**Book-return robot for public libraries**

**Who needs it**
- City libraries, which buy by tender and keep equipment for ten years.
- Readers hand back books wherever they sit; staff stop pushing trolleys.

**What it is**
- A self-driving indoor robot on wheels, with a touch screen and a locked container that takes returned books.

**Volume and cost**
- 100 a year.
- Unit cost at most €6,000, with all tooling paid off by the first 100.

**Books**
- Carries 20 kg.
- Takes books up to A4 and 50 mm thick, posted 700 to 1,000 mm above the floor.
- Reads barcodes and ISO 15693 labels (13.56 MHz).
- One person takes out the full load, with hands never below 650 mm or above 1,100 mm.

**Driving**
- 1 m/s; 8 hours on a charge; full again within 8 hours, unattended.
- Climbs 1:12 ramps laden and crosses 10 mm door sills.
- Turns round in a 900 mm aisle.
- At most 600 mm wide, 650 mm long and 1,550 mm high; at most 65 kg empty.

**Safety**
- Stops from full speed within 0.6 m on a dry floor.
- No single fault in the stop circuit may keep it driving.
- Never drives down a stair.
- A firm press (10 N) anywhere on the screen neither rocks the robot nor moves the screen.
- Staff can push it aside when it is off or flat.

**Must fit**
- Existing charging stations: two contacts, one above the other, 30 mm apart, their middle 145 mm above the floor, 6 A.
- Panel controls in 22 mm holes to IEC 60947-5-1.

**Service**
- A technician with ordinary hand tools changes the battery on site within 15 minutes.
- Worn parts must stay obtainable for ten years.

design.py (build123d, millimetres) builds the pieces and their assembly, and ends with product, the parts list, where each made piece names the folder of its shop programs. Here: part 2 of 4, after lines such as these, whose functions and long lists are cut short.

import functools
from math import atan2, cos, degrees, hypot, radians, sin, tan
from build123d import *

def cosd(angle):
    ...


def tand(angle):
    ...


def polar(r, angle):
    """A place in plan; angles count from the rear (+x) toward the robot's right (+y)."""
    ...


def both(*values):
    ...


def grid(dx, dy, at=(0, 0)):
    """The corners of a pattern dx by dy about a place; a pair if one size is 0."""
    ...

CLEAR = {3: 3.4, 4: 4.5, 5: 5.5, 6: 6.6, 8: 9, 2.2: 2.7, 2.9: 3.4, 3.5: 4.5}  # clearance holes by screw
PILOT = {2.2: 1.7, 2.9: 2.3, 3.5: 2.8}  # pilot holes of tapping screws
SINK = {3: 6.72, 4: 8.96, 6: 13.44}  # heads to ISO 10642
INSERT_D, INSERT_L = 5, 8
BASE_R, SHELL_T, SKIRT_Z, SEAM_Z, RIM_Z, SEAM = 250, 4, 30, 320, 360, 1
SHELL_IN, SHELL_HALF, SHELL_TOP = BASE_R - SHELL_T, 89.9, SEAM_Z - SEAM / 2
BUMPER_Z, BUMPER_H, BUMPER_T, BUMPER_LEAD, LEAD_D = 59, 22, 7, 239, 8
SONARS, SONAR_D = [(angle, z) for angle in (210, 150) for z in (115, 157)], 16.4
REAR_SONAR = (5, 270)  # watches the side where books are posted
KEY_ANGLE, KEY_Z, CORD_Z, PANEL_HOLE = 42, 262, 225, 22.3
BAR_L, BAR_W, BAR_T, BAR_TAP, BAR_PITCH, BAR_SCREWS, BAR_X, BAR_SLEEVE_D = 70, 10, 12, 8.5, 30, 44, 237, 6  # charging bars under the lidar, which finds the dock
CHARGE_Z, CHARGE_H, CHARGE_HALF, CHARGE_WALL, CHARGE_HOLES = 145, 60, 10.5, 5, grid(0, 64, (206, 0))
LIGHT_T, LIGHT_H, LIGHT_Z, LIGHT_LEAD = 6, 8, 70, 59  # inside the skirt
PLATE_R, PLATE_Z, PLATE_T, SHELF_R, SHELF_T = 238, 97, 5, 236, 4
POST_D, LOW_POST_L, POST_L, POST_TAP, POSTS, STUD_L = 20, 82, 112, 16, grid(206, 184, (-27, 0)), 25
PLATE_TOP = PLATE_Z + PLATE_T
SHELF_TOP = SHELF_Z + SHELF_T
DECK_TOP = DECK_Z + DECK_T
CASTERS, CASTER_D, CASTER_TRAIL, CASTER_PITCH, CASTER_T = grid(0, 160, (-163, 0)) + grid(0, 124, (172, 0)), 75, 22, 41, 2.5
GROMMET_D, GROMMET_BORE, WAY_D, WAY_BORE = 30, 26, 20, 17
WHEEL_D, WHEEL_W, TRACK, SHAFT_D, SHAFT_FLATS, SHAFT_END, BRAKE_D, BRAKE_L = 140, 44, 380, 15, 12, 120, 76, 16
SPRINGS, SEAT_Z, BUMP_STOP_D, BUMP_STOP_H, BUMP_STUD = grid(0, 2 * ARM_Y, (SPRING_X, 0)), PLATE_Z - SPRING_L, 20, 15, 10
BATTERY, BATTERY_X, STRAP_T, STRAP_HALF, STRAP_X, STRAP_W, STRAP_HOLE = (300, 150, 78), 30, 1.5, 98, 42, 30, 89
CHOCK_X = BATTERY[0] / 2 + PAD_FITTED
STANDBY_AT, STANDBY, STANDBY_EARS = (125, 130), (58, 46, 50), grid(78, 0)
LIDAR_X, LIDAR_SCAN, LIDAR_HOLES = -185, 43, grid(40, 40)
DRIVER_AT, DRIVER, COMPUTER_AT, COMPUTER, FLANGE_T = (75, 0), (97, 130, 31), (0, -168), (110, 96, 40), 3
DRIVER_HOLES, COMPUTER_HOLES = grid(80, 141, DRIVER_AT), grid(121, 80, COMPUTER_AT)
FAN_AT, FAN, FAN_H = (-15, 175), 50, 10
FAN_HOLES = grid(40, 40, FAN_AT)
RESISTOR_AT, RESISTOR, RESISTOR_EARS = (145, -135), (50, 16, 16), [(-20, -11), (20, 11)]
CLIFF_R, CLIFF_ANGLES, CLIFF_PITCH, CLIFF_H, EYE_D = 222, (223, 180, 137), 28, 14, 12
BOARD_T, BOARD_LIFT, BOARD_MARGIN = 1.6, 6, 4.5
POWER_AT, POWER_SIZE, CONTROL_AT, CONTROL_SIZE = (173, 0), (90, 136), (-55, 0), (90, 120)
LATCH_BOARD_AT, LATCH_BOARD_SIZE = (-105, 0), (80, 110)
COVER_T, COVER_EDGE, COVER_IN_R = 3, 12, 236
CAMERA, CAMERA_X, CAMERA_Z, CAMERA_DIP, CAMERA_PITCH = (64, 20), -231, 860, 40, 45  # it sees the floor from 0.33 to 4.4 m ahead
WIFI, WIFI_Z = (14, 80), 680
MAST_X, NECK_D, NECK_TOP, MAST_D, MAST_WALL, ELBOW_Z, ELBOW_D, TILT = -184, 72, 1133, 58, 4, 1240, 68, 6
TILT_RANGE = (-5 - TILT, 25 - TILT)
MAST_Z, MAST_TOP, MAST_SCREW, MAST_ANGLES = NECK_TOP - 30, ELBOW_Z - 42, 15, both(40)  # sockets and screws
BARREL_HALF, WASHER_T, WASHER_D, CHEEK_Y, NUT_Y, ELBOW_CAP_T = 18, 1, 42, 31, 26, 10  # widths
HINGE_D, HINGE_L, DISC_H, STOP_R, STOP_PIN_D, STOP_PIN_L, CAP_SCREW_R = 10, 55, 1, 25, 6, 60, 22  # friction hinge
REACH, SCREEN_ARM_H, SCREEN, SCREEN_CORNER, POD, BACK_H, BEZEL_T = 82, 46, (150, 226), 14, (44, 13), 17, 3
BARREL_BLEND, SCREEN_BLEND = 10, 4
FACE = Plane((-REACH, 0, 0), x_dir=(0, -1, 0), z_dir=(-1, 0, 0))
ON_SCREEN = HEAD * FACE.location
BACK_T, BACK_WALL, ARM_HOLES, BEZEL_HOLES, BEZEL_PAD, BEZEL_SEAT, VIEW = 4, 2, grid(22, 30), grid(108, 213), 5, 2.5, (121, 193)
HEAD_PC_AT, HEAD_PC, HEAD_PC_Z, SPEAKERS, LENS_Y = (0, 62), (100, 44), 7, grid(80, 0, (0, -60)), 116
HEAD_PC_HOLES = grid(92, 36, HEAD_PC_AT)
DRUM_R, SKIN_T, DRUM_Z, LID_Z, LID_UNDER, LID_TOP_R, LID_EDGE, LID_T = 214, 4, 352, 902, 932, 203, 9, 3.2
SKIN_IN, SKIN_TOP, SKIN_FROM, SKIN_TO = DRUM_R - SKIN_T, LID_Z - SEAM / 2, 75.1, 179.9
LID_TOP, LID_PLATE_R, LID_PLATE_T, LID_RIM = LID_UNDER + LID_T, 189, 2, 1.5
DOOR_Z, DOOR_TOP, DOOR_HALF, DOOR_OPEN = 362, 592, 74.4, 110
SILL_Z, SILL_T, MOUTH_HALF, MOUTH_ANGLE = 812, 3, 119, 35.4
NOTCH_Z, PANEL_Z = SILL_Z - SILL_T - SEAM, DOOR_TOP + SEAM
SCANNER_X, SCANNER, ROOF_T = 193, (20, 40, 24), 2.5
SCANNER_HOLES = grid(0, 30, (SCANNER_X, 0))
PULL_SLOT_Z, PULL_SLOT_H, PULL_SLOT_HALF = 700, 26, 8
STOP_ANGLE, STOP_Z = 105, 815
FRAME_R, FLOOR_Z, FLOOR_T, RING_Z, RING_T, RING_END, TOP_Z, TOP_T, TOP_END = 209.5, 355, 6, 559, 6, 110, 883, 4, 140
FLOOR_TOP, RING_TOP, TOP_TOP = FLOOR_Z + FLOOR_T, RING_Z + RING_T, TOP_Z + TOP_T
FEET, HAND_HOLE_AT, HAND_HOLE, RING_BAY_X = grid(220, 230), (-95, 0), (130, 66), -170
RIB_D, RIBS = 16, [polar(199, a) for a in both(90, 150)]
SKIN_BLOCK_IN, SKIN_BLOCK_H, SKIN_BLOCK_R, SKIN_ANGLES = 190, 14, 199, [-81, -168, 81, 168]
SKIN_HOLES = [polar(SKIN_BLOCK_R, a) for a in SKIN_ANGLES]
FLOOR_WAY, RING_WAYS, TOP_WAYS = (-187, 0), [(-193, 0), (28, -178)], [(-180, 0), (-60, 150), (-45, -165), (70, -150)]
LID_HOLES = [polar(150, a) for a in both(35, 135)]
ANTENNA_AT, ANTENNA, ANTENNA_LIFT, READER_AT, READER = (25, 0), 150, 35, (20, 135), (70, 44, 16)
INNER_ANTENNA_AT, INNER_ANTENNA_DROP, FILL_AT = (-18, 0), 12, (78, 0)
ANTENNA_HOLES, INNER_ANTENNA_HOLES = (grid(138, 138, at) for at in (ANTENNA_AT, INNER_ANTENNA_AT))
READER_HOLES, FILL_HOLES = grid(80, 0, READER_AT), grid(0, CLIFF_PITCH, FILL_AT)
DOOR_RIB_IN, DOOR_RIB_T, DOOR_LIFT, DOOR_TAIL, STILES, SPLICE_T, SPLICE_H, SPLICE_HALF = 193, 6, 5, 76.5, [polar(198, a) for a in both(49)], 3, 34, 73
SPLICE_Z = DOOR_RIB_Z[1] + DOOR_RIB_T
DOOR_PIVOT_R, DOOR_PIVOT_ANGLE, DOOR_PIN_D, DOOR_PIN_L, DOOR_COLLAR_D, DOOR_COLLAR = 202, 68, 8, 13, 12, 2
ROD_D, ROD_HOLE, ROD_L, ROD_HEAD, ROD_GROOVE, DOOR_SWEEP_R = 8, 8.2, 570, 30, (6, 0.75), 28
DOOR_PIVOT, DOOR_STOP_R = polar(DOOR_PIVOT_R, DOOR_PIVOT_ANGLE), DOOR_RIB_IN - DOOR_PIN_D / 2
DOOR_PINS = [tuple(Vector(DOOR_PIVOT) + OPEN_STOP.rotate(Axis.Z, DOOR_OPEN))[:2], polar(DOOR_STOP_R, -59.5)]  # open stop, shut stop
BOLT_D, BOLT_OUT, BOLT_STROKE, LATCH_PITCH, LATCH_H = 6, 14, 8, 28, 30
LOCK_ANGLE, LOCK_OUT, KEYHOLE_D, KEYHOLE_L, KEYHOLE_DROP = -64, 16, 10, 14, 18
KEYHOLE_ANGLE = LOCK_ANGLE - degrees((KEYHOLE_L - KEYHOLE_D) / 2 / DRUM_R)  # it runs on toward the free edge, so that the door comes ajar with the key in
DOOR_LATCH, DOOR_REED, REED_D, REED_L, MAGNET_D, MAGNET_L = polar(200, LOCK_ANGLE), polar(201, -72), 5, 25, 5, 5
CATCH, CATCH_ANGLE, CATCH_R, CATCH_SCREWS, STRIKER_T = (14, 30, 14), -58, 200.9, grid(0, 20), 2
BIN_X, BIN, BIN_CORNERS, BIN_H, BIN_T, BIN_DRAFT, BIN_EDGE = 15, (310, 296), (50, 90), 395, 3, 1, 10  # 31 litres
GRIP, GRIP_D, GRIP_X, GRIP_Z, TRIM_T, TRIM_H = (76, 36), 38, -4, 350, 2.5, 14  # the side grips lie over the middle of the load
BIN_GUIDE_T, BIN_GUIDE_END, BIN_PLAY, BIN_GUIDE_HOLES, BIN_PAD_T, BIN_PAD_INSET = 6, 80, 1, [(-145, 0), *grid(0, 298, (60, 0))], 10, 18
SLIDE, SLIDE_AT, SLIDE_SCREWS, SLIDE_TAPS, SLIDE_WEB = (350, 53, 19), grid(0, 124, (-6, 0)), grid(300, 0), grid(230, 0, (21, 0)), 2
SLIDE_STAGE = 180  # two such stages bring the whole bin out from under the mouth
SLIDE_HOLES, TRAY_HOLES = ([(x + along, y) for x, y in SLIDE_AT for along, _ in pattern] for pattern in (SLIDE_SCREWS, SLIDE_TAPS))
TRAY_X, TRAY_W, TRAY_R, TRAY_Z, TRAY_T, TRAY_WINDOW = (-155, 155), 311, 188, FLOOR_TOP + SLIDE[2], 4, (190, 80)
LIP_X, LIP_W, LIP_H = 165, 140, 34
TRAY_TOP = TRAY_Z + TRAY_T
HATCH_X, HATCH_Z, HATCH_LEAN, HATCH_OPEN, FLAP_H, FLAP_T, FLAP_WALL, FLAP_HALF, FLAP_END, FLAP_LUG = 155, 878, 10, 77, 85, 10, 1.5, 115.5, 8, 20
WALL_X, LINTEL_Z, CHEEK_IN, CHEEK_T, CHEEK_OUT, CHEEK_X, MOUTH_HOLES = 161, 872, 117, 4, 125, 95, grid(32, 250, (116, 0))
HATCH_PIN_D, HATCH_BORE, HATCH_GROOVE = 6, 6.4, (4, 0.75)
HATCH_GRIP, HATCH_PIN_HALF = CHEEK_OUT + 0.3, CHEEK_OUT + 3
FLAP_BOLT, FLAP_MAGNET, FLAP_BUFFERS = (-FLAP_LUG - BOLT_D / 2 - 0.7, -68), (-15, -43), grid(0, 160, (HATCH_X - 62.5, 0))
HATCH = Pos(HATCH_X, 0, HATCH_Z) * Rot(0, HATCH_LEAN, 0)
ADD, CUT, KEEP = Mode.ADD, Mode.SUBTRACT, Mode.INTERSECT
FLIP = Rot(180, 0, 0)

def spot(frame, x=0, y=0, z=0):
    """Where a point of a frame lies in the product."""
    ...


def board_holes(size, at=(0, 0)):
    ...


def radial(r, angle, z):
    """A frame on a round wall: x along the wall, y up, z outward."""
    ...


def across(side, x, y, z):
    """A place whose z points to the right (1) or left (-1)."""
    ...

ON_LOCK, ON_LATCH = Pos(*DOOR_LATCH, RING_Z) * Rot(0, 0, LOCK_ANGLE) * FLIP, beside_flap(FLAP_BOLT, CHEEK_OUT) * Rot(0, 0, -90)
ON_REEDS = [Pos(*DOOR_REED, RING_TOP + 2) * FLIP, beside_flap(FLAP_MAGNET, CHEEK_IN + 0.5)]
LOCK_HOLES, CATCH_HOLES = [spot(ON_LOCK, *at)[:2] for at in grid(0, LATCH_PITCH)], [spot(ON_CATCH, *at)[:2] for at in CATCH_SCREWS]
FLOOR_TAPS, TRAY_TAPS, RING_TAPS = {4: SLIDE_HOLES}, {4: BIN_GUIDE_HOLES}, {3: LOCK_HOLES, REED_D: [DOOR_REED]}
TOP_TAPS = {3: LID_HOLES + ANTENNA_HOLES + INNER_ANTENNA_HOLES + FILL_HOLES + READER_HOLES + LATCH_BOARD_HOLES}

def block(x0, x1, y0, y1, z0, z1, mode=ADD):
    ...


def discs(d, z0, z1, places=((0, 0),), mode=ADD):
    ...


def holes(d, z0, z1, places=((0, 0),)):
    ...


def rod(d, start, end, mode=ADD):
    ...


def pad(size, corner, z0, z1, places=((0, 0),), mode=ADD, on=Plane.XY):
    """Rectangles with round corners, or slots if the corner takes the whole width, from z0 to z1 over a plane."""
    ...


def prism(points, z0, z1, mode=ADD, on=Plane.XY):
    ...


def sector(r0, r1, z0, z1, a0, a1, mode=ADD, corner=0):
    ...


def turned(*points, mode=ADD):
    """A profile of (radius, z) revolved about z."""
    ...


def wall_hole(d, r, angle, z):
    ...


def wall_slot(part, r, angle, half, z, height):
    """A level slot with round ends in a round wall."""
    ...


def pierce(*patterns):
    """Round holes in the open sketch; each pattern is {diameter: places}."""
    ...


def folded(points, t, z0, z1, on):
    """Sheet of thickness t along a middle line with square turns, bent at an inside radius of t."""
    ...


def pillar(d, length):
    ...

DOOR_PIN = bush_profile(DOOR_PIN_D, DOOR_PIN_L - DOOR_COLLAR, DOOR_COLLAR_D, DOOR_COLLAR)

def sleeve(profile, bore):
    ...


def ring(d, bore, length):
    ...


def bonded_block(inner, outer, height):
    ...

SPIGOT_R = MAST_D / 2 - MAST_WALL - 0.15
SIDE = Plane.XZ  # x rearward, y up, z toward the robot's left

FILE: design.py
def make_yoke():
    shoulder = MAST_TOP - ELBOW_Z
    with BuildPart() as p:
        discs(2 * SPIGOT_R, shoulder - 28, shoulder)
        chamfer(p.edges().sort_by(Axis.Z)[0], 1)
        discs(MAST_D, shoulder, -5)
        rod(ELBOW_D, (0, -CHEEK_Y, 0), (0, CHEEK_Y, 0))
        rod(ELBOW_D + 1.4, (0, -BARREL_HALF - WASHER_T, 0), (0, BARREL_HALF + WASHER_T, 0), CUT)
        block(-ELBOW_D, 0, -BARREL_HALF - WASHER_T, BARREL_HALF + WASHER_T, -SCREEN_ARM_H / 2 - 5, 0, CUT)  # room for the arm to dip
        holes(30, shoulder - 28, -20)
        rod(HINGE_D + 0.3, (0, -CHEEK_Y, 0), (0, CHEEK_Y, 0), CUT)
        for side in (-1, 1):
            rod(28, (0, side * NUT_Y, 0), (0, side * CHEEK_Y, 0), CUT)
            for z in both(CAP_SCREW_R):
                rod(PILOT[2.9], (0, side * (CHEEK_Y - 9), z), (0, side * CHEEK_Y, z), CUT)
        for angle in MAST_ANGLES:
            rod(INSERT_D, (*polar(10, angle), shoulder - MAST_SCREW), (*polar(MAST_D, angle), shoulder - MAST_SCREW), CUT)
        with BuildSketch(SIDE):  # the stop pin's slots
            with BuildLine(mode=Mode.PRIVATE) as travel:
                CenterArc((0, 0), STOP_R, -TILT - TILT_RANGE[1] + 0.6, TILT_RANGE[1] - TILT_RANGE[0] - 1.2)
            SlotArc(travel.wire(), STOP_PIN_D + 0.6)
        extrude(amount=CHEEK_Y, both=True, mode=CUT)
    return p.part


def make_screen_arm():
    inside, corner, foot = BARREL_HALF - 7, 9, SCREEN_BLEND + 0.2
    with BuildPart() as p:
        with BuildSketch(SIDE) as profile:
            Circle(ELBOW_D / 2 - 0.1)
            Rectangle(REACH, SCREEN_ARM_H, align=(Align.MAX, Align.CENTER))
            fillet(profile.vertices().group_by(Axis.X)[1], BARREL_BLEND)
        extrude(amount=BARREL_HALF, both=True)
        fillet([e for e in p.edges().filter_by(Plane.XZ) if e.center().X > 1 - REACH], corner)
        pad((2 * (BARREL_HALF + foot), SCREEN_ARM_H + 2 * foot), corner + foot, -1.2, 0, on=FACE)
        fillet(p.faces().filter_by(Axis.X).sort_by(Axis.X)[1].inner_wires()[0].edges(), SCREEN_BLEND)
        rod(ELBOW_D, (0, -BARREL_HALF, 0), (0, BARREL_HALF, 0))
        rod(ELBOW_D - 6, (0, -inside, 0), (0, inside, 0), CUT)
        pad((2 * inside, SCREEN_ARM_H - 6), 4, -REACH, -13, mode=CUT, on=FACE)
        rod(HINGE_D + 8, (0, -inside, 0), (0, inside, 0))
        rod(HINGE_D + 0.3, (0, -BARREL_HALF, 0), (0, BARREL_HALF, 0), CUT)
        pad((36, 18), 5, -ELBOW_D / 2, -15, [(3, 0)], CUT)  # the cable's way from the mast
        rod(17, spot(FACE.location), spot(FACE.location, z=-14), CUT)
        for x, y in ARM_HOLES:
            rod(INSERT_D, spot(FACE.location, x, y), spot(FACE.location, x, y, -INSERT_L - 3), CUT)
        rod(STOP_PIN_D + 0.3, (STOP_R, -BARREL_HALF, 0), (STOP_R, BARREL_HALF, 0), CUT)
    return p.part


def make_friction_washer():
    return ring(WASHER_D, HINGE_D + 0.3, WASHER_T)


def make_elbow_cap():
    with BuildPart() as p:
        discs(ELBOW_D, 0, ELBOW_CAP_T)
        fillet(p.edges().sort_by(Axis.Z)[-1], 6)
        holes(32, 0, ELBOW_CAP_T - 2)
        holes(CLEAR[2.9], 0, 3, grid(0, 2 * CAP_SCREW_R))
        holes(6.4, 3, ELBOW_CAP_T, grid(0, 2 * CAP_SCREW_R))
    return p.part


def screen_outline(inset):
    """The screen's housing from the front, with the camera pod on top."""
    with BuildSketch() as outline:
        RectangleRounded(SCREEN[0] - 2 * inset, SCREEN[1] - 2 * inset, SCREEN_CORNER - inset)
        with Locations((0, SCREEN[1] / 2)):
            RectangleRounded(POD[0] - 2 * inset, 2 * (POD[1] - inset), 8 - inset)
        fillet([v for v in outline.vertices() if abs(v.Y - SCREEN[1] / 2 + inset) < 0.01 and abs(v.X) < POD[0]], 4 + inset)
    return outline.sketch


def make_screen_back():
    outside, inside = screen_outline(0), screen_outline(BACK_WALL)
    with BuildPart() as p:
        extrude(outside, BACK_H)
        fillet(p.edges().group_by(Axis.Z)[0], 3)
        extrude(Pos(0, 0, BACK_T) * inside, BACK_H, mode=CUT)
        discs(10, BACK_T, BEZEL_PAD, BEZEL_HOLES)
        discs(7, BACK_T, HEAD_PC_Z, HEAD_PC_HOLES)
        holes(PILOT[2.2], 1.2, HEAD_PC_Z, HEAD_PC_HOLES)
        holes(CLEAR[2.9], 0, BEZEL_PAD, BEZEL_HOLES)
        holes(6.2, 0, BEZEL_SEAT, BEZEL_HOLES)
        holes(CLEAR[4], 0, BACK_T, ARM_HOLES)
        pad((13, 30), 13, 0, BACK_T, [(0, 5)], CUT)
        pad((20, 2), 2, 0, BACK_T, [(x, y + step) for x, y in SPEAKERS for step in (-4, 0, 4)], CUT)  # sound slots
    return p.part


def make_bezel():
    outside = screen_outline(0)
    with BuildPart() as p:
        extrude(Pos(0, 0, BACK_H) * outside, BEZEL_T)
        fillet(p.edges().group_by(Axis.Z)[-1], 1.5)
        discs(7, BEZEL_PAD, BACK_H, BEZEL_HOLES)
        holes(PILOT[2.9], BEZEL_PAD, BACK_H - 2, BEZEL_HOLES)
        pad(VIEW, 2, BACK_H, BACK_H + BEZEL_T, mode=CUT)
        holes(7, BACK_H, BACK_H + BEZEL_T, [(0, LENS_Y)])
    return p.part


# ---------------------------------------------------------------- drum

def make_drum_foot():
    return pillar(POST_D, FLOOR_Z - DECK_TOP)


def make_lower_rib():
    return pillar(RIB_D, RING_Z - FLOOR_TOP)


def make_upper_rib():
    return pillar(RIB_D, TOP_Z - RING_TOP)


def make_drum_floor():
    with BuildPart() as p:
        with BuildSketch():
            Circle(FRAME_R)
            pierce(FLOOR_TAPS, {CLEAR[6]: RIBS, CLEAR[4]: SKIN_HOLES + DOOR_PINS, ROD_HOLE: [DOOR_PIVOT], GROMMET_D: [FLOOR_WAY]})
            with Locations(HAND_HOLE_AT):
                SlotOverall(*HAND_HOLE, mode=CUT)  # a hand feeds the base's lead up through the grommet
        extrude(amount=FLOOR_T)
        with Locations(*[(x, y, FLOOR_T) for x, y in FEET]):
            CounterSinkHole(CLEAR[6] / 2, SINK[6] / 2, counter_sink_angle=90)
    return p.part


def door_sweep():
    """The notch beside the hinge into which the door's edge swings."""
    lug, last = FRAME_R - DOOR_PIVOT_R, DOOR_PIVOT_ANGLE + DOOR_OPEN + 6
    with BuildSketch() as notch:
        with BuildLine():
            eye = CenterArc((0, 0), lug, DOOR_PIVOT_ANGLE, last - DOOR_PIVOT_ANGLE)
            edge = CenterArc((0, 0), DOOR_SWEEP_R, DOOR_PIVOT_ANGLE, last + 75 - DOOR_PIVOT_ANGLE)
            for end in (0, 1):
                Line(eye @ end, edge @ end)
        make_face()
        fillet(notch.vertices().sort_by(Axis.Y)[0], 2)
    return Pos(*DOOR_PIVOT) * notch.sketch


def make_drum_ring():
    """Open to the rear, where the bin leaves."""
    notch = door_sweep()
    with BuildPart() as p:
        with BuildSketch() as outline:
            Circle(FRAME_R)
            with Locations((RING_BAY_X, 0)):
                RectangleRounded(3 * FRAME_R, BIN[1], BIN_CORNERS[1], align=(Align.MIN, Align.CENTER), mode=CUT)
            split(bisect_by=Plane.YZ.offset(RING_END), keep=Keep.BOTTOM)
            fillet(outline.vertices().group_by(Axis.X)[-1], 6)
            add(notch, mode=CUT)
            pierce(RING_TAPS, {CLEAR[6]: RIBS, CLEAR[4]: DOOR_PINS, ROD_HOLE: [DOOR_PIVOT], WAY_D: RING_WAYS, BOLT_D + 1: [DOOR_LATCH]})
        extrude(outline.sketch, RING_T)
    return p.part


def make_drum_top():
    notch = door_sweep()
    with BuildPart() as p:
        with BuildSketch():
            Circle(FRAME_R)
            with Locations((TOP_END, 0)):
                Rectangle(DRUM_R, 2 * DRUM_R, align=(Align.MIN, Align.CENTER), mode=CUT)
            add(notch, mode=CUT)
            with Locations((HATCH_X - 59, FLAP_END / 2 - FLAP_HALF)):
                RectangleRounded(54, FLAP_END + 4, 2, mode=CUT)  # the open flap's lug rises through here
            pierce(TOP_TAPS, {CLEAR[6]: RIBS, CLEAR[3.5]: SKIN_HOLES + MOUTH_HOLES, CLEAR[3]: CATCH_HOLES, ROD_HOLE: [DOOR_PIVOT], WAY_D: TOP_WAYS, EYE_D: [FILL_AT]})
        extrude(amount=TOP_T)
    return p.part


def make_left_skin():
    with BuildPart() as p:
        sector(SKIN_IN, DRUM_R, DRUM_Z, SKIN_TOP, -SKIN_TO, -SKIN_FROM)
    return p.part


def make_right_skin():
    with BuildPart() as p:
        sector(SKIN_IN, DRUM_R, DRUM_Z, SKIN_TOP, SKIN_FROM, SKIN_TO)
        wall_hole(PANEL_HOLE, DRUM_R, STOP_ANGLE, STOP_Z)
    return p.part


def make_rear_panel():
    """The door's upper skin, which fits round the mouth."""
    with BuildPart() as p:
        sector(SKIN_IN, DRUM_R, PANEL_Z, LID_Z - SEAM, -DOOR_HALF, DOOR_HALF)
        sector(SKIN_IN - 1, DRUM_R + 1, NOTCH_Z, LID_Z, -MOUTH_ANGLE, MOUTH_ANGLE, CUT)
        wall_slot(p, DRUM_R, 0, PULL_SLOT_HALF, PULL_SLOT_Z, PULL_SLOT_H)  # the door's pull
    return p.part


def make_skin_block():
    with BuildPart() as p:
        bonded_block(SKIN_BLOCK_IN, SKIN_IN, SKIN_BLOCK_H)
        holes(PILOT[3.5], 0, SKIN_BLOCK_H, [(SKIN_BLOCK_R, 0)])
    return p.part


def make_door():
    with BuildPart() as p:
        sector(SKIN_IN, DRUM_R, DOOR_Z, DOOR_TOP, -DOOR_HALF, DOOR_HALF)
        pad((KEYHOLE_L, KEYHOLE_D), KEYHOLE_D, -8, 2, mode=CUT, on=radial(DRUM_R, KEYHOLE_ANGLE, RING_Z - KEYHOLE_DROP))  # for the lock's key
    return p.part


def make_door_splice():
    """Stands on the middle rib and backs the seam between the door's two skins."""
    with BuildPart() as p:
        sector(SKIN_IN - SPLICE_T, SKIN_IN, SPLICE_Z, SPLICE_Z + SPLICE_H, -SPLICE_HALF, SPLICE_HALF)
    return p.part


DOOR_RIB_HOLES = {ROD_HOLE: [DOOR_PIVOT], CLEAR[6]: STILES, BOLT_D + 1.5: [DOOR_LATCH], MAGNET_D + 0.1: [DOOR_REED]}


def make_door_rib():
    with BuildPart() as p:
        sector(DOOR_RIB_IN, SKIN_IN, 0, DOOR_RIB_T, -DOOR_HALF, DOOR_HALF)
        sector(DOOR_RIB_IN, SKIN_IN - 2, 0, DOOR_RIB_T, DOOR_PIVOT_ANGLE, DOOR_TAIL)
        discs(RIB_D, 0, DOOR_RIB_T, STILES)
        for d, places in DOOR_RIB_HOLES.items():
            holes(d, 0, DOOR_RIB_T, places)
    return p.part


def make_door_pin():
    return sleeve(DOOR_PIN, 4)


def make_door_rod():
    """The door's hinge pin: it drops through top, ring and floor, and hangs on its clip; the lid shuts it in."""
    with BuildPart() as p:
        discs(ROD_D, ROD_HEAD - ROD_L, ROD_HEAD)
        chamfer(p.edges().filter_by(GeomType.CIRCLE), 1)
        sector(ROD_GROOVE[0] / 2, ROD_D, 0, ROD_GROOVE[1], 0, 360, CUT)  # for a DIN 6799 clip 6
    return p.part


def make_mouth():
    """The recess that takes the books: sill, roof, back wall and the flap's seat, with two cheeks that carry flap and bolt."""
    head, lip = (spot(HATCH, FLAP_T / 2, 0, -down)[::2] for down in (FLAP_T, FLAP_H))
    face, under = WALL_X + 3, SILL_Z - SILL_T
    cheek = [(CHEEK_X, TOP_Z), (CHEEK_X, under), (CHEEK_X + 16, lip[1]), lip, (face + 2, under), (face + 2, TOP_TOP), (TOP_END + 1, TOP_TOP), (TOP_END + 1, TOP_Z)]
    with BuildPart() as p:
        discs(2 * DRUM_R + 2, under, SILL_Z)
        fillet(p.edges().sort_by(Axis.Z)[-1], 2)
        discs(2 * DRUM_R - 3, SILL_Z, SKIN_TOP)
        block(WALL_X, DRUM_R + 5, -MOUTH_HALF, MOUTH_HALF, under, SKIN_TOP, KEEP)
        block(face, DRUM_R, -CHEEK_IN, CHEEK_IN, SILL_Z, SKIN_TOP - ROOF_T, CUT)
        prism([head, lip, (face, under), (face, head[1])], -CHEEK_IN, CHEEK_IN, on=SIDE)
        prism([(face, SILL_Z), (face, LINTEL_Z), (WALL_X - 20, LINTEL_Z), (WALL_X - 20, SILL_Z - 20), (WALL_X, SILL_Z)], 4 - CHEEK_IN, CHEEK_IN - 4, CUT, SIDE)
        for side in (-1, 1):
            prism(cheek, side * CHEEK_IN, side * (CHEEK_IN + CHEEK_T), on=SIDE)
            rod(14, (HATCH_X, side * CHEEK_IN, HATCH_Z), (HATCH_X, side * CHEEK_OUT, HATCH_Z))
        pad((10, 12), 2, TOP_Z - 14, TOP_Z, MOUTH_HOLES)
        pad((14, LATCH_PITCH + 10), 2, CHEEK_IN - CHEEK_OUT, 0, on=Plane(ON_LATCH))
        rod(HATCH_BORE, (HATCH_X, -CHEEK_OUT, HATCH_Z), (HATCH_X, CHEEK_OUT, HATCH_Z), CUT)
        for d, on in ((BOLT_D + 0.6, ON_LATCH), (REED_D + 0.3, ON_REEDS[1]), *[(PILOT[2.9], ON_LATCH * Pos(*at)) for at in grid(0, LATCH_PITCH)]):
            rod(d, spot(on, z=10), spot(on, z=-10), CUT)
        holes(PILOT[3.5], TOP_Z - 12, TOP_Z, MOUTH_HOLES)
        holes(CLEAR[3], SKIN_TOP - ROOF_T, SKIN_TOP, SCANNER_HOLES)
        holes(14, SKIN_TOP - ROOF_T, SKIN_TOP, [(SCANNER_X - 3, 0)])
    return p.part


def make_flap():
    """A closed box, light and stiff against twisting; the bolt stands behind the lug on its left end."""
    middle, inside, (x, z) = [(0, -FLAP_H / 2)], FLAP_HALF - FLAP_END, FLAP_MAGNET
    with BuildPart() as p:
        pad((FLAP_T, FLAP_H + FLAP_T), FLAP_T, -FLAP_HALF, FLAP_HALF, middle, on=SIDE)
        pad((FLAP_T - 2 * FLAP_WALL, FLAP_H + FLAP_T - 2 * FLAP_WALL), FLAP_T, -inside, inside, middle, CUT, SIDE)
        block(-FLAP_LUG, 0, -FLAP_HALF, -inside, FLAP_BOLT[1] - 10, z + 6)
        for side in (-1, 1):
            rod(FLAP_T, (0, side * inside, 0), (0, side * (CHEEK_IN - 0.5), 0))
        for down in (0, 20, FLAP_H):  # the pin's bearings, and outlets for the powder
            rod(HATCH_BORE, (0, -CHEEK_IN, -down), (0, CHEEK_IN, -down), CUT)
        rod(MAGNET_D + 0.3, (x, -FLAP_HALF, z), (x, MAGNET_L - FLAP_HALF, z), CUT)
    return p.part


def make_hatch_pin():
    with BuildPart() as p:
        discs(HATCH_PIN_D, -HATCH_PIN_HALF, HATCH_PIN_HALF)
        chamfer(p.edges().filter_by(GeomType.CIRCLE), 0.5)
        for z in (HATCH_GRIP, -HATCH_GRIP - HATCH_GROOVE[1]):  # for DIN 6799 clips 4
            sector(HATCH_GROOVE[0] / 2, HATCH_PIN_D, z, z + HATCH_GROOVE[1], 0, 360, CUT)
    return p.part


def bin_outline(less, longer=0):
    """The bin's rim from above, less a margin all round; its rear corners follow the door."""
    with BuildSketch() as outline:
        with Locations((longer / 2, 0)):
            Rectangle(BIN[0] - 2 * less + longer, BIN[1] - 2 * less)
        for end, corner in zip((0, -1), BIN_CORNERS):
            fillet(outline.vertices().group_by(Axis.X)[end], corner - less)
    return outline.sketch


def tub(inset, height):
    """The bin's drafted body, less an inset all round."""
    floor = bin_outline(inset + (BIN_H - inset) * tand(BIN_DRAFT))
    with BuildPart() as p:
        extrude(Pos(0, 0, inset) * floor, height - inset)
        draft(p.faces().filter_by(Axis.Z, reverse=True), Plane.XY.offset(inset), -BIN_DRAFT)
        fillet(p.edges().group_by(Axis.Z)[0], BIN_EDGE - inset)
    return p.part


# Frames in the middle of the bin's hand slots, left, rear and right: x out of the wall
GRIP_INSET = (BIN_H - GRIP_Z) * tand(BIN_DRAFT) + BIN_T / 2
ON_GRIPS = [Pos(x, 0, GRIP_Z) * Rot(0, 0, turn) * Pos(size / 2 - GRIP_INSET, 0) for x, turn, size in ((GRIP_X, -90, BIN[1]), (0, 0, BIN[0]), (GRIP_X, 90, BIN[1]))]


def make_bin():
    outside, inside = tub(0, BIN_H), tub(BIN_T, BIN_H + 1)
    with BuildPart() as p:
        add(outside)
        add(inside, mode=CUT)
        for on in ON_GRIPS:
            pad(GRIP, 0, -2 * BIN_T, 2 * BIN_T, mode=CUT, on=Plane(on * Plane.YZ.location))
            for along in both(GRIP[0] / 2):
                rod(GRIP_D, *[spot(on, x, along) for x in both(2 * BIN_T)], CUT)
    return p.part


def tray_outline():
    with BuildSketch() as outline:
        with Locations((sum(TRAY_X) / 2, 0)):
            Rectangle(TRAY_X[1] - TRAY_X[0], TRAY_W)
        Circle(TRAY_R, mode=KEEP)
        with Locations((BIN_X, 0)):
            RectangleRounded(*TRAY_WINDOW, 30, mode=CUT)
    return outline.sketch


def make_tray():
    """Its folded lip keeps the bin on it, and draws the tray out when the bin is pulled."""
    outline, middle = tray_outline(), TRAY_T / 2
    with BuildPart() as p:
        extrude(outline, TRAY_T)
        folded([(TRAY_X[1], middle), (LIP_X + middle, middle), (LIP_X + middle, LIP_H)], TRAY_T, -LIP_W / 2, LIP_W / 2, Plane.XZ)
        holes(4, 0, TRAY_T, BIN_GUIDE_HOLES)
        with Locations(*[(x, y, TRAY_T) for x, y in TRAY_HOLES]):
            CounterSinkHole(CLEAR[4] / 2, SINK[4] / 2, counter_sink_angle=90)
    return p.part


def make_bin_guide():
    outline, nest = tray_outline(), bin_outline(round(BIN_H * tand(BIN_DRAFT) - BIN_PLAY, 1), longer=100)
    with BuildPart() as p:
        extrude(outline, BIN_GUIDE_T)
        extrude(Pos(BIN_X, 0) * nest, BIN_GUIDE_T, mode=CUT)
        split(bisect_by=Plane.YZ.offset(BIN_GUIDE_END), keep=Keep.BOTTOM)
        chamfer(p.edges().filter_by(Axis.Z).group_by(Axis.X)[-1], 4)
        holes(CLEAR[5], 0, BIN_GUIDE_T, BIN_GUIDE_HOLES)
    return p.part


def make_bin_pad():
    outline = bin_outline(BIN_PAD_INSET)
    with BuildPart() as p:
        extrude(outline, BIN_PAD_T)
    return p.part


def lid_body(inset, skirt=0):
    """The lid's sloping body, less an inset, and carried on downward by a skirt."""
    slope = (DRUM_R - LID_TOP_R) / (LID_TOP + LID_RIM - LID_Z)
    side, top = inset * hypot(1, slope), LID_TOP + LID_RIM - inset
    with BuildPart() as p:
        with BuildSketch(Plane.XZ) as section:
            Polygon((0, LID_Z - skirt), (DRUM_R + skirt * slope - side, LID_Z - skirt),
                    (LID_TOP_R + inset * slope - side, top), (0, top), align=None)
            fillet(section.vertices().group_by(Axis.Y)[-1].sort_by(Axis.X)[-1], LID_EDGE - inset)
        revolve(axis=Axis.Z)
        turned((0, top - LID_RIM), (LID_PLATE_R + 1, top - LID_RIM), (LID_PLATE_R + 5, top), (0, top), mode=CUT)  # the plate's seat
    return p.part


def make_lid():
    outside, inside = lid_body(0), lid_body(LID_T, 1)
    with BuildPart() as p:
        add(outside)
        add(inside, mode=CUT)
        with Locations(*[(x, y, LID_TOP) for x, y in LID_HOLES]):
            CounterSinkHole(CLEAR[3] / 2, SINK[3] / 2, counter_sink_angle=90)
    return p.part


def make_lid_plate():
    with BuildPart() as p:
        discs(2 * LID_PLATE_R, 0, LID_PLATE_T)
    return p.part


# ---------------------------------------------------------------- bought units

def make_motor_stator():
    """The hub motor's fixed part, along z: hollow shaft with flats, wound stator, encoder board and brake."""
    end = SHAFT_END - TRACK / 2
    with BuildPart() as p:
        discs(SHAFT_D, end, WHEEL_W / 2)
        discs(BRAKE_D - 12, WHEEL_W / 2, WHEEL_W / 2 + BRAKE_L - 4)
        pad((SHAFT_D, 4), 0, end, -WHEEL_W / 2 - 7, grid(0, SHAFT_FLATS + 4), CUT)
        discs(102, -12, 12)
        discs(50, -14, -12)
        holes(9, end, end + 3)
    return p.part


def make_motor_wheel():
    """Its turning part: tyre, magnet ring and two covers with their bearings."""
    with BuildPart() as p:
        discs(WHEEL_D, -WHEEL_W / 2, WHEEL_W / 2)
        fillet(p.edges().filter_by(GeomType.CIRCLE), 9)
        for z in (-WHEEL_W / 2, WHEEL_W / 2 - 3):
            sector(20, 54, z, z + 3, 0, 360, CUT)
        discs(BRAKE_D, WHEEL_W / 2 - 3, WHEEL_W / 2 + BRAKE_L)
        holes(103, -15, 15)
        holes(BRAKE_D - 10, WHEEL_W / 2 - 1, WHEEL_W / 2 + BRAKE_L - 3)
        holes(SHAFT_D + 0.06, -WHEEL_W / 2, WHEEL_W / 2)
    return p.part


def make_caster_plate():
    with BuildPart() as p:
        pad((CASTER_PITCH + 11, CASTER_PITCH + 11), 5, -CASTER_T, 0)
        holes(CLEAR[5], -CASTER_T, 0, grid(CASTER_PITCH, CASTER_PITCH))
        turned((0, -13), (8, -13), (8, -11), (5, -11), (5, -6), (17, -6), (17, -CASTER_T), (0, -CASTER_T))
    return p.part


def make_caster_fork():
    axle = CASTER_D / 2 - PLATE_Z
    with BuildPart() as p:
        discs(42, -10.95, -6.05)
        holes(10.1, -12, -5)
        for y in (-15.5, 13):
            prism([(-12, -10), (CASTER_TRAIL - 7, axle - 7), (CASTER_TRAIL + 8, axle - 7), (CASTER_TRAIL + 8, axle + 7), (13, -10)], y, y + 2.5, on=SIDE)
        rod(8, (CASTER_TRAIL, -15.5, axle), (CASTER_TRAIL, 15.5, axle))
    return p.part


def make_caster_wheel():
    with BuildPart() as p:
        rod(CASTER_D, (0, -12, 0), (0, 12, 0))
        fillet(p.edges().filter_by(GeomType.CIRCLE), 6)
        rod(22, (0, -12.9, 0), (0, 12.9, 0))
        rod(8.06, (0, -13, 0), (0, 13, 0), CUT)
    return p.part


def slide_track(inside, race, floor, top):
    """The channel of a slide's member, with the ball race and two stops for the next; the balls are left out."""
    pad((SLIDE[0], inside + 0.2), 0, floor, top, mode=CUT)
    pad((SLIDE[0], race + 0.2), 0, floor + 2.97, floor + 7.07, mode=CUT)
    for x in (-SLIDE[0] / 2, SLIDE_STAGE + 12 - SLIDE[0] / 2):
        block(x, x + 2, 6, inside / 2 + 0.1, floor, floor + 2.5)


def slide_bar(width, race, floor, top):
    """The member that runs in such a channel, with its lug and the holes that a driver passes."""
    pad((SLIDE[0], width), 0, floor + 3, top)
    pad((SLIDE[0], race), 0, floor + 3, floor + 7)
    block(2 - SLIDE[0] / 2, 12 - SLIDE[0] / 2, 6, 12, floor + 0.5, floor + 3)
    holes(9, floor, top, SLIDE_SCREWS)

OUTER_STAGE, INNER_STAGE = (44, 49, SLIDE_WEB), (28, 34, SLIDE_WEB + 5)


def make_slide_rail():
    with BuildPart() as p:
        pad(SLIDE[:2], 0, 0, 12)
        slide_track(*OUTER_STAGE, SLIDE[2])
        holes(CLEAR[4], 0, SLIDE_WEB, SLIDE_SCREWS)
    return p.part


def make_slide_middle():
    with BuildPart() as p:
        slide_bar(*OUTER_STAGE, SLIDE[2] - 2)
        slide_track(*INNER_STAGE, SLIDE[2])
    return p.part


def make_slide_runner():
    with BuildPart() as p:
        slide_bar(*INNER_STAGE, SLIDE[2])
        holes(4, 0, SLIDE[2], SLIDE_TAPS)
    return p.part


def make_grip_trim():
    """A length of clip-on edge trim along y; the edge that it covers is z = 0."""
    width = BIN_T + 2 * TRIM_T
    with BuildPart() as p:
        pad((width, TRIM_H), 3, -GRIP[0] / 2, GRIP[0] / 2, [(0, TRIM_H / 2 - TRIM_T)], on=SIDE)
        block(-BIN_T / 2, BIN_T / 2, -GRIP[0], GRIP[0], 0, TRIM_H, CUT)
    return p.part


def socket(size, depth, at, out, row):
    pad(size, 0, -depth, 0, mode=CUT, on=Plane(at, x_dir=row, z_dir=out))


# Sockets of the bought units: mouth, the way the plug comes out, and the row of pins
X, Y, Z, BACK_X, BACK_Y, DOWN = (1, 0, 0), (0, 1, 0), (0, 0, 1), (-1, 0, 0), (0, -1, 0), (0, 0, -1)
BATTERY_PORT, BMS_PORT = (((BATTERY[0] / 2, y, 25), X, Y) for y in (50, -50))
CLIFF_PORT, SONAR_PORT, CAMERA_PORT = ((0, 0, CLIFF_H), Z, X), ((0, 0, -22), DOWN, X), ((CAMERA[0] / 2, 0, 5), X, Y)
LIGHT_PORT, BUMPER_PORT = (((*polar(r, a), z), (*polar(-1, a), 0), (*polar(1, a + 90), 0)) for r, a, z in
                           ((SHELL_IN - LIGHT_T - 0.1, LIGHT_LEAD, 0), (BASE_R - 0.1, BUMPER_LEAD, BUMPER_Z)))
SCANNER_PORT, DISPLAY_PORT = ((-3, 0, 0), Z, Y), ((3, -32, HEAD_PC_Z + 2), X, Y)
DRIVER_PORTS = {"left": ((-10, -50, DRIVER[2]), Z, X), "right": ((-10, 50, DRIVER[2]), Z, X),
                "supply": ((32, -25, DRIVER[2]), Z, Y), "can": ((-38, 0, DRIVER[2]), Z, Y), "chain": ((42, -52, DRIVER[2]), Z, Y),
                "brakes": ((36, 28, DRIVER[2]), Z, Y), "chopper": ((34, -DRIVER[1] / 2, 16), BACK_Y, X)}
COMPUTER_PORTS = {"lidar": ((-COMPUTER[0] / 2, 18, 22), BACK_X, Y), "head": ((COMPUTER[0] / 2, 14, 22), X, Y),
                  "camera": ((COMPUTER[0] / 2, -10, 22), X, Y), "supply": ((42, COMPUTER[1] / 2, 30), Y, X),
                  "serial": ((-40, COMPUTER[1] / 2, 30), Y, X), "aerial": ((COMPUTER[0] / 2, -32, 22), X, Y)}
HEAD_PC_PORTS = {"link": ((0, -HEAD_PC[1] / 2, 1), BACK_Y, X), "left": ((-30, -HEAD_PC[1] / 2, 1), BACK_Y, X),
                 "right": ((30, -HEAD_PC[1] / 2, 1), BACK_Y, X), "camera": ((-HEAD_PC[0] / 2, 0, 1), BACK_X, Y),
                 "display": ((HEAD_PC[0] / 2, 0, 1), X, Y)}
READER_PORTS = {"link": ((-READER[0] / 2, -12, 10), BACK_X, Y), "aerial": ((0, -READER[1] / 2, 9), BACK_Y, X),
                "inner": ((-READER[0] / 2, 12, 10), BACK_X, Y)}


def make_battery():
    with BuildPart() as p:
        pad(BATTERY[:2], 0, 0, BATTERY[2])
        fillet(p.edges(), 4)
        socket((16, 8.6), 8, *BATTERY_PORT)
        socket((8.2, 4.9), 4.5, *BMS_PORT)
        x, y, z = BATTERY_PORT[0]
        for pin in both(3.6):
            rod(3.5, (x - 8, y + pin, z), (x - 0.5, y + pin, z))
    return p.part


def make_standby_pack():
    with BuildPart() as p:
        pad((STANDBY[0] + 32, 20), 3, 0, FLANGE_T)
        pad(STANDBY[:2], 4, 0, STANDBY[2])
        holes(CLEAR[4], 0, FLANGE_T, STANDBY_EARS)
    return p.part


def make_servo_driver():
    with BuildPart() as p:
        pad((DRIVER[0], 150), 3, 0, FLANGE_T)
        pad(DRIVER[:2], 3, FLANGE_T, DRIVER[2])
        holes(CLEAR[3], 0, FLANGE_T, [(x - DRIVER_AT[0], y - DRIVER_AT[1]) for x, y in DRIVER_HOLES])
        for name, size, depth in (("left", (26.8, 10), 9), ("right", (26.8, 10), 9), ("supply", (10.6, 5.6), 6), ("can", (10.2, 4.9), 4.5),
                                  ("chain", (8.2, 4.9), 4.5), ("brakes", (7.3, 7.3), 6), ("chopper", (8.3, 8.9), 7)):
            socket(size, depth, *DRIVER_PORTS[name])
    return p.part


def make_brake_resistor():
    with BuildPart() as p:
        pad(RESISTOR[:2], 0, 0, RESISTOR[2])
        pad((9, 9), 1, 0, 2, RESISTOR_EARS)
        holes(CLEAR[3], 0, 2, RESISTOR_EARS)
    return p.part


def make_wifi_aerial():
    with BuildPart() as p:
        pad(WIFI, 1, 0, 3)
    return p.part


def make_computer():
    with BuildPart() as p:
        pad((130, COMPUTER[1]), 3, 0, FLANGE_T)
        pad(COMPUTER[:2], 3, FLANGE_T, COMPUTER[2])
        pad((COMPUTER[0], 5), 0, COMPUTER[2] - 5, COMPUTER[2], [(0, y) for y in range(-36, 37, 9)], CUT)
        holes(CLEAR[3], 0, FLANGE_T, [(x - COMPUTER_AT[0], y - COMPUTER_AT[1]) for x, y in COMPUTER_HOLES])
        for name, size, depth in (("lidar", (12, 7), 13), ("head", (12, 7), 13), ("camera", (13, 6), 12), ("supply", (7.3, 7.3), 6), ("serial", (8.2, 4.9), 4.5)):
            socket(size, depth, *COMPUTER_PORTS[name])
    return p.part


def make_lidar():
    with BuildPart() as p:
        pad((50, 50), 4, 0, 32)
        turned((0, 32), (23, 32), (20, 62), (17, 66), (0, 66))
        holes(3, 0, 6, LIDAR_HOLES)
    return p.part


def make_fan():
    with BuildPart() as p:
        pad((FAN, FAN), 4, 0, FAN_H)
        for k in range(7):
            sector(11, FAN / 2 - 2, 0, FAN_H, k * 360 / 7, k * 360 / 7 + 40, CUT)
        holes(CLEAR[3], 0, FAN_H, [(x - FAN_AT[0], y - FAN_AT[1]) for x, y in FAN_HOLES])
    return p.part


def range_sensor(pins):
    with BuildPart() as p:
        pad((CLIFF_PITCH + 8, 12), 12, 0, 2)
        pad((18, 14), 1, 0, CLIFF_H)
        holes(CLEAR[3], 0, 2, grid(CLIFF_PITCH, 0))
        socket((2 * pins + 2.2, 4.9), 4.5, *CLIFF_PORT)
    return p.part


def make_sonar():
    with BuildPart() as p:
        discs(SONAR_D - 0.3, -SHELL_T - 0.3, -0.3)
        discs(22, -22, -SHELL_T - 0.25)
        socket((10.2, 4.9), 4.5, *SONAR_PORT)
    return p.part


def make_bumper():
    with BuildPart() as p:
        sector(BASE_R, BASE_R + BUMPER_T, BUMPER_Z - BUMPER_H / 2, BUMPER_Z + BUMPER_H / 2, 180 - SHELL_HALF, 180 + SHELL_HALF, corner=4)
        socket((6.2, 4.9), 4.5, *BUMPER_PORT)
    return p.part


def make_light_strip():
    with BuildPart() as p:
        sector(SHELL_IN - LIGHT_T, SHELL_IN, -LIGHT_H / 2, LIGHT_H / 2, 1 - SHELL_HALF, SHELL_HALF - 1)
        socket((4.9, 3.8), 3, *LIGHT_PORT)
    return p.part


def panel_control():
    """Bezel, threaded neck and contact block of a 22 mm control; the panel's face is z = 0."""
    discs(29, 0, 2)
    discs(22, -16, 0)
    discs(19, -38, -16)


def make_stop_button():
    with BuildPart() as p:
        panel_control()
        turned((0, 2), (9, 2), (9, 13), (20, 13), (20, 19), (15, 23), (0, 24))
    return p.part


def make_key_switch():
    with BuildPart() as p:
        panel_control()
        pad((2, 9), 0, -12, 2, mode=CUT)
    return p.part


def make_charging_socket():
    with BuildPart() as p:
        panel_control()
        holes(16, -10, 2)
        holes(2.5, -16, -10, grid(7, 0))
    return p.part


def make_depth_camera():
    with BuildPart() as p:
        pad(CAMERA, 4, 0, 12)
        pad((56, 12), 12, 12, 14)
        holes(3, 0, 6, grid(CAMERA_PITCH, 0))
        socket((9, 3.4), 6.5, *CAMERA_PORT)
    return p.part


def make_display():
    with BuildPart() as p:
        pad((VIEW[0] + 9, VIEW[1] + 10), 1, BACK_H - 4, BACK_H)
        pad((VIEW[0] - 0.6, VIEW[1] - 0.6), 2, BACK_H, BACK_H + BEZEL_T - 0.2)
        pad((6, 16), 0, BACK_H - 9.5, BACK_H - 4, [(0, DISPLAY_PORT[0][1])])  # its socket
    return p.part


def make_head_computer():
    with BuildPart() as p:
        pad(HEAD_PC, 2, 0, BOARD_T)
        pad((72, HEAD_PC[1]), 0, -1.5, 4)
        pad((HEAD_PC[0], 18), 0, -1.5, 4)
        holes(CLEAR[2.2], 0, BOARD_T, [(x, y - HEAD_PC_AT[1]) for x, y in HEAD_PC_HOLES])
        for name, size in (("link", (11.7, 4.4)), ("left", (4.2, 4.4)), ("right", (4.2, 4.4)), ("camera", (5.4, 3.2)), ("display", (13, 0.6))):
            socket(size, 3.5, *HEAD_PC_PORTS[name])
    return p.part


def make_face_camera():
    with BuildPart() as p:
        pad((24, 10), 1, -9, 0)
        discs(6.5, 0, BEZEL_T - 0.3)
    return p.part


def make_speaker():
    with BuildPart() as p:
        pad((30, 20), 4, 0, 6)
        pad((24, 14), 3, 0, 1, mode=CUT)
    return p.part


def solenoid_case(depth):
    pad((10, LATCH_PITCH + 8), 10, 0, 2)
    pad((depth, 18), 1, 0, LATCH_H, [(7 - depth / 2, 0)])
    holes(CLEAR[3], 0, 2, grid(0, LATCH_PITCH))
    holes(BOLT_D + 0.1, 0, 14)
    holes(9.1, 14, 19 + BOLT_STROKE)


def make_latch():
    with BuildPart() as p:
        solenoid_case(16)
    return p.part


def make_latch_bolt():
    with BuildPart() as p:
        discs(BOLT_D, -BOLT_OUT, 14)
        chamfer(p.edges().sort_by(Axis.Z)[0], 1)
        discs(9, 14, 19)
    return p.part


def make_door_lock():
    """Its key draws the bolt when there is no power."""
    with BuildPart() as p:
        solenoid_case(24)
        rod(KEYHOLE_D + 4, (7, 0, KEYHOLE_DROP), (9, 0, KEYHOLE_DROP))
        block(6, 9, -1, 1, KEYHOLE_DROP - 3.5, KEYHOLE_DROP + 3.5, CUT)
    return p.part


def make_lock_bolt():
    """Its bevel faces the edge of the door's rib and is longer than it engages, so that the rib pushes it back."""
    r, tip = BOLT_D / 2, -LOCK_OUT
    with BuildPart() as p:
        discs(BOLT_D, tip, 14)
        prism([(0.5 - r, tip), (r + 1, tip), (r + 1, tip + 8)], -BOLT_D, BOLT_D, CUT, Plane.XZ)
        discs(9, 14, 19)
    return p.part


def make_door_catch():
    with BuildPart() as p:
        pad(CATCH[:2], 2, -CATCH[2], 0)
        holes(3, -6, 0, CATCH_SCREWS)
    return p.part


def make_rfid_reader():
    with BuildPart() as p:
        pad((READER[0] + 20, 12), 3, 0, FLANGE_T)
        pad(READER[:2], 3, 0, READER[2])
        holes(CLEAR[3], 0, FLANGE_T, [(x - READER_AT[0], 0) for x, y in READER_HOLES])
        socket((10.2, 4.9), 4.5, *READER_PORTS["link"])
    return p.part


def make_rfid_antenna():
    with BuildPart() as p:
        pad((ANTENNA, ANTENNA), 5, 0, BOARD_T)
        pad((ANTENNA - 24, ANTENNA - 24), 5, -2, 0)
        pad((14, 14), 0, -9, -2)
        holes(CLEAR[3], 0, BOARD_T, [(x - ANTENNA_AT[0], y) for x, y in ANTENNA_HOLES])
    return p.part


def make_code_reader():
    with BuildPart() as p:
        pad(SCANNER[:2], 5, -SCANNER[2], 0)
        fillet(p.edges().group_by(Axis.Z)[0], 4)
        holes(3, -6, 0, [(0, y) for x, y in SCANNER_HOLES])
        socket((10.2, 4.9), 4.5, *SCANNER_PORT)
    return p.part


def board(size):
    with BuildPart() as p:
        pad(size, 0, 0, BOARD_T)
        holes(3.2, 0, BOARD_T, board_holes(size))
    return p.part


def make_power_board():
    return board(POWER_SIZE)


def make_control_board():
    return board(CONTROL_SIZE)


def make_latch_board():
    return board(LATCH_BOARD_SIZE)


# ---------------------------------------------------------------- standard parts

def hexagon(flats, z0, z1, mode=ADD):
    prism([polar(flats / 2 / cosd(30), a) for a in range(0, 360, 60)], z0, z1, mode)


def cap_screw(d, length):
    head, key = {4: (7, 3), 5: (8.5, 4), 6: (10, 5), 8: (13, 6)}[d]
    with BuildPart() as p:
        turned((0, -length), (d / 2, -length), (d / 2, 0), (head / 2, 0), (head / 2, d), (0, d))
        hexagon(key, d / 2, d, CUT)
    return p.part


def button_screw(d, length):
    head, high, key = {3: (5.7, 1.65, 2), 4: (7.6, 2.2, 2.5), 5: (9.5, 2.75, 3), 6: (10.5, 3.3, 4)}[d]
    with BuildPart() as p:
        turned((0, -length), (d / 2, -length), (d / 2, 0), (head / 2, 0), (head / 2, 0.2 * high), (0.4 * head, 0.65 * high), (0.23 * head, high), (0, high))
        hexagon(key, 0.4 * high, high, CUT)
    return p.part


def sunk_screw(d, length):
    with BuildPart() as p:
        turned((0, -length), (d / 2, -length), (d / 2, (d - SINK[d]) / 2), (SINK[d] / 2, 0), (0, 0))
        hexagon(2 * d / 3, -0.4 * d, 0, CUT)
    return p.part


def tapping_screw(d, length):
    head, high = {2.2: (4.2, 1.8), 2.9: (5.5, 2.4), 3.5: (6.6, 2.9)}[d]
    with BuildPart() as p:
        turned((0, -length), (0.3, -length), (d / 2, 0.8 * d - length), (d / 2, 0), (head / 2, 0), (head / 2, 0.6 * high), (head / 3, high), (0, high))
        for size in ((d, 0.7), (0.7, d)):
            pad(size, 0, high / 2, high, mode=CUT)
    return p.part


def make_thumb_screw():
    with BuildPart() as p:
        turned((0, -8), (2, -8), (2, 0), (4, 0), (4, 6), (8, 6), (8, 9.5), (0, 9.5))
    return p.part


def make_bump_stop():
    with BuildPart() as p:
        discs(BUMP_STOP_D, 0, BUMP_STOP_H)
        chamfer(p.edges().sort_by(Axis.Z)[-1], 1.5)
        discs(6, -BUMP_STUD, 0)
    return p.part


def stud(d, length):
    with BuildPart() as p:
        discs(d, -length, 0)
        hexagon(d / 2, -3, 0, CUT)
    return p.part


def nut(d, flats, high, collar=0):
    with BuildPart() as p:
        hexagon(flats, 0, high)
        if collar:
            discs(flats - 1, high, high + collar)
        holes(d, 0, high + collar)
    return p.part


def e_clip(groove, outside, t):
    with BuildPart() as p:
        discs(outside, 0, t)
        holes(groove, 0, t)
        block(0, outside, -0.4 * groove, 0.4 * groove, 0, t, CUT)
    return p.part


def spacer(length):
    """Hexagon spacer M3, male and female."""
    with BuildPart() as p:
        hexagon(5.5, 0, length)
        discs(3, -5, 0)
        holes(3, length - min(length - 0.5, 8), length)
    return p.part


def make_insert():
    return ring(INSERT_D, 4, -INSERT_L)


def grommet_for(hole, bore):
    return sleeve([(hole / 2 + 2, 1.5), (hole / 2 + 2, 0), (hole / 2, 0), (hole / 2, -6)], bore)


def make_hinge_screw():
    """Shoulder screw ISO 7379; its shoulder ends short of the nut's washer, so that the nut sets the friction."""
    with BuildPart() as p:
        turned((0, -HINGE_L - 13), (4, -HINGE_L - 13), (4, -HINGE_L), (HINGE_D / 2, -HINGE_L), (HINGE_D / 2, 0), (8, 0), (8, 7), (0, 7))
        hexagon(5, 3, 7, CUT)
    return p.part


def make_disc_spring():
    """DIN 2093 B 20, pressed from 1.35 to 1.0 high: 660 N."""
    with BuildPart() as p:
        turned((5.1, DISC_H - 0.8), (9, 0), (10, 0), (10, 0.8), (6.1, DISC_H), (5.1, DISC_H))
    return p.part


def plug(d, z0, z1):
    with BuildPart() as p:
        discs(d, z0, z1)
    return p.part


# ---------------------------------------------------------------- assembly

def up(places, z):
    return [Pos(x, y, z) for x, y in places]


def down(places, z):
    return [Pos(x, y, z) * FLIP for x, y in places]


def around(angles, z):
    return [Rot(0, 0, angle) * Pos(0, 0, z) for angle in angles]


def each(name, last=1, first=1):
    return [f"{name}-{k}" for k in range(first, last + 1)]


def put(copies, way, travel=40):
    return {"put": [copies] if isinstance(copies, str) else copies, "from": way, "travel": travel}


def led(copies, *moves):
    return {"put": [copies] if isinstance(copies, str) else copies, "path": moves}


def group(name, first, *steps):
    return {"group": name, "steps": [{"put": [first]}, *steps]}


def way(frame, x=0, y=0, z=1):
    """A direction of a frame, in the product."""
    return tuple(Vector(spot(frame, x, y, z)) - Vector(spot(frame)))


def made(material, finish, *names, **more):
    return {name: {"folder": name.lower().replace(" ", "_"), "material": material, "finish": finish, **more} for name in names}


def unit(sold_as, finish, material, grams, **more):
    return {"bought": sold_as, "finish": finish, "material": material, "grams": grams, **more}


def standard(size, *names, **more):
    return {name: {"bought": size, **more} for name in names}


def thread(d, start, end, male=False):
    return {"male": male, "d": d, "pitch": {3: 0.5, 4: 0.7, 5: 0.8, 6: 1, 8: 1.25, 22: 1}[d], "from": start, "to": end}


def tapped(d, places, z0, z1):
    return [thread(d, (x, y, z0), (x, y, z1)) for x, y in places]


def hex_spacer(length, material, finish, grams):
    return unit(f"hexagon spacer M3 x {length}, male-female, {material}", finish, material, grams,
                threads=[thread(3, (0, 0, 0), (0, 0, -5), True), *tapped(3, [(0, 0)], length, length - min(length - 0.5, 8))])


def port(copy, by, frame, at, out, row, **more):
    return {"on": copy, "by": by, "at": spot(frame, *at), "out": way(frame, *out), "row": way(frame, *row), **more}


def tied(copy, at, along):
    return {"tie": copy, "at": at, "along": along}


def taped(copy, at, along):
    return {"by": "tape", "on": copy, "at": at, "along": along}  # a tie on a self-adhesive mount


def colour(net, pin):
    return "black" if net == "GND" else "red" if net[0] == "+" or net in ("VBAT", "VMOT", "VSW") else ("white", "yellow", "green", "blue", "brown")[pin % 5]


def cores(nets, size="AWG26", amps=0.05, first=1, last=99):
    """Wires from pin to like pin of a link's two ends; those after the last go to its branch."""
    return [[net, f"a.{pin}", f"b.{pin}" if pin <= last else f"c.{pin - last}", f"{size} {colour(net, pin)}", amps] for pin, net in enumerate(nets.split(), first)]


def link(name, after, a, b, route, cover=None, dressed=False, branch=(), **conductors):
    """A harness with two ends; its route lists free lengths, points and holds in turn. A branch (length, end) leaves the last hold."""
    holds = {f"h{k}": step for k, step in enumerate(route) if isinstance(step, dict)}
    run = {"via": ["a", *[f"h{k}" if isinstance(step, dict) else step for k, step in enumerate(route)], "b"], "cover": cover, "dressed": dressed}
    ends, runs = {"a": a, "b": b}, [{key: value for key, value in run.items() if value}]
    if branch:
        ends["c"] = branch[1]
        runs.append([list(holds)[-1], branch[0], "c"])
    return {"name": name, "after": after, "ends": ends, "holds": holds, "runs": runs, **conductors}


def tree(name, after, root, holds, trunk, branches, *runs):
    """A harness from one plug, whose pins the branches take in turn; a branch is (end, nets, way from a hold)."""
    pins = [(net, f"{key}.{pin}") for key, (_, nets, _) in branches.items() for pin, net in enumerate(nets.split(), 1)]
    heavy = {"VKEY": ("AWG20", 3.6), "VSW": ("AWG20", 3.6), "VAUX": ("AWG22", 0.8), "VPUSH": ("AWG22", 0.8), "+12V": ("AWG26", 0.25), "LED_K": ("AWG26", 0.25), "cord": ("AWG18", 4)}
    return {"name": name, "after": after, "ends": {"a": root, **{key: branch[0] for key, branch in branches.items()}}, "holds": holds,
            "runs": [{"via": ["a", *trunk], "cover": "braid"}, *runs, *[[*branch[2], key] for key, branch in branches.items()]],
            "wires": [[net, f"a.{n}", to, f"{size} {colour(net, n)}", amps] for n, (net, to) in enumerate(pins, 1)
                      for size, amps in [heavy.get(to.split(".")[0]) or heavy.get(net, ("AWG26", 0.02))]]}


def inline(by, at, out, row, mates, after):
    return {"by": by, "at": at, "out": out, "row": row, "mates": mates, "after": after}


def cable(kind, d, amps):
    return [{"kind": kind, "d": d, "from": "a", "to": "b", "amps": amps}]


SIDES = {"left": -1, "right": 1}
ON_SONARS = [radial(BASE_R, angle, z).location for angle, z in [*SONARS, REAR_SONAR]]
ON_KEY, ON_CORD = (radial(BASE_R, KEY_ANGLE, z).location for z in (KEY_Z, CORD_Z))
ON_STOP, ON_STANDBY, ON_BIN = radial(DRUM_R, STOP_ANGLE, STOP_Z).location, Pos(*STANDBY_AT, PLATE_TOP), Pos(BIN_X, 0, TRAY_TOP)
ON_TRIMS = [ON_BIN * on * Rot(0, BIN_DRAFT, 0) * Pos(0, 0, GRIP[1] / 2) for on in ON_GRIPS]
ON_NECK = [Pos(MAST_X, 0) * radial(NECK_D / 2 - 3, angle, MAST_Z + MAST_SCREW).location for angle in MAST_ANGLES]
ON_MAST = [Pos(MAST_X, 0) * radial(MAST_D / 2, angle, MAST_TOP - MAST_SCREW).location for angle in MAST_ANGLES]
ON_CAPS = [across(s, MAST_X, s * CHEEK_Y, ELBOW_Z) for s in SIDES.values()]
ON_WIFI, ON_DOCK = Pos(COVER_T + 0.1 - BASE_R, 0, WIFI_Z) * Plane.YZ.location, Rot(0, 0, 180)
ON_BARS = [ON_DOCK * Pos(BAR_X, 0, CHARGE_Z + z) * Plane.YZ.location for z in both(BAR_PITCH / 2)]
ON_BATTERY, ON_DRIVER, ON_COMPUTER = Pos(BATTERY_X, 0, PLATE_TOP), Pos(*DRIVER_AT, SHELF_TOP), Pos(*COMPUTER_AT, SHELF_TOP)
ON_HEAD_PC, ON_READER = ON_SCREEN * Pos(*HEAD_PC_AT, HEAD_PC_Z), Pos(*READER_AT, TOP_TOP)
ON_CHOCKS = [ON_BATTERY * at * Pos(CHOCK_X, 0) for at in around((180, 0), 0)]
ON_LIGHTS = [Pos(0, 0, LIGHT_Z) * Rot(0, turn, 0) for turn in (180, 0)]
ON_FILL = Pos(*FILL_AT, TOP_TOP) * Rot(0, 0, 90)
ON_ANTENNAS = [Pos(*ANTENNA_AT, TOP_TOP + ANTENNA_LIFT), Pos(*INNER_ANTENNA_AT, TOP_Z - INNER_ANTENNA_DROP) * Rot(0, 180, 0)]  # for books on the lid, and behind the flap
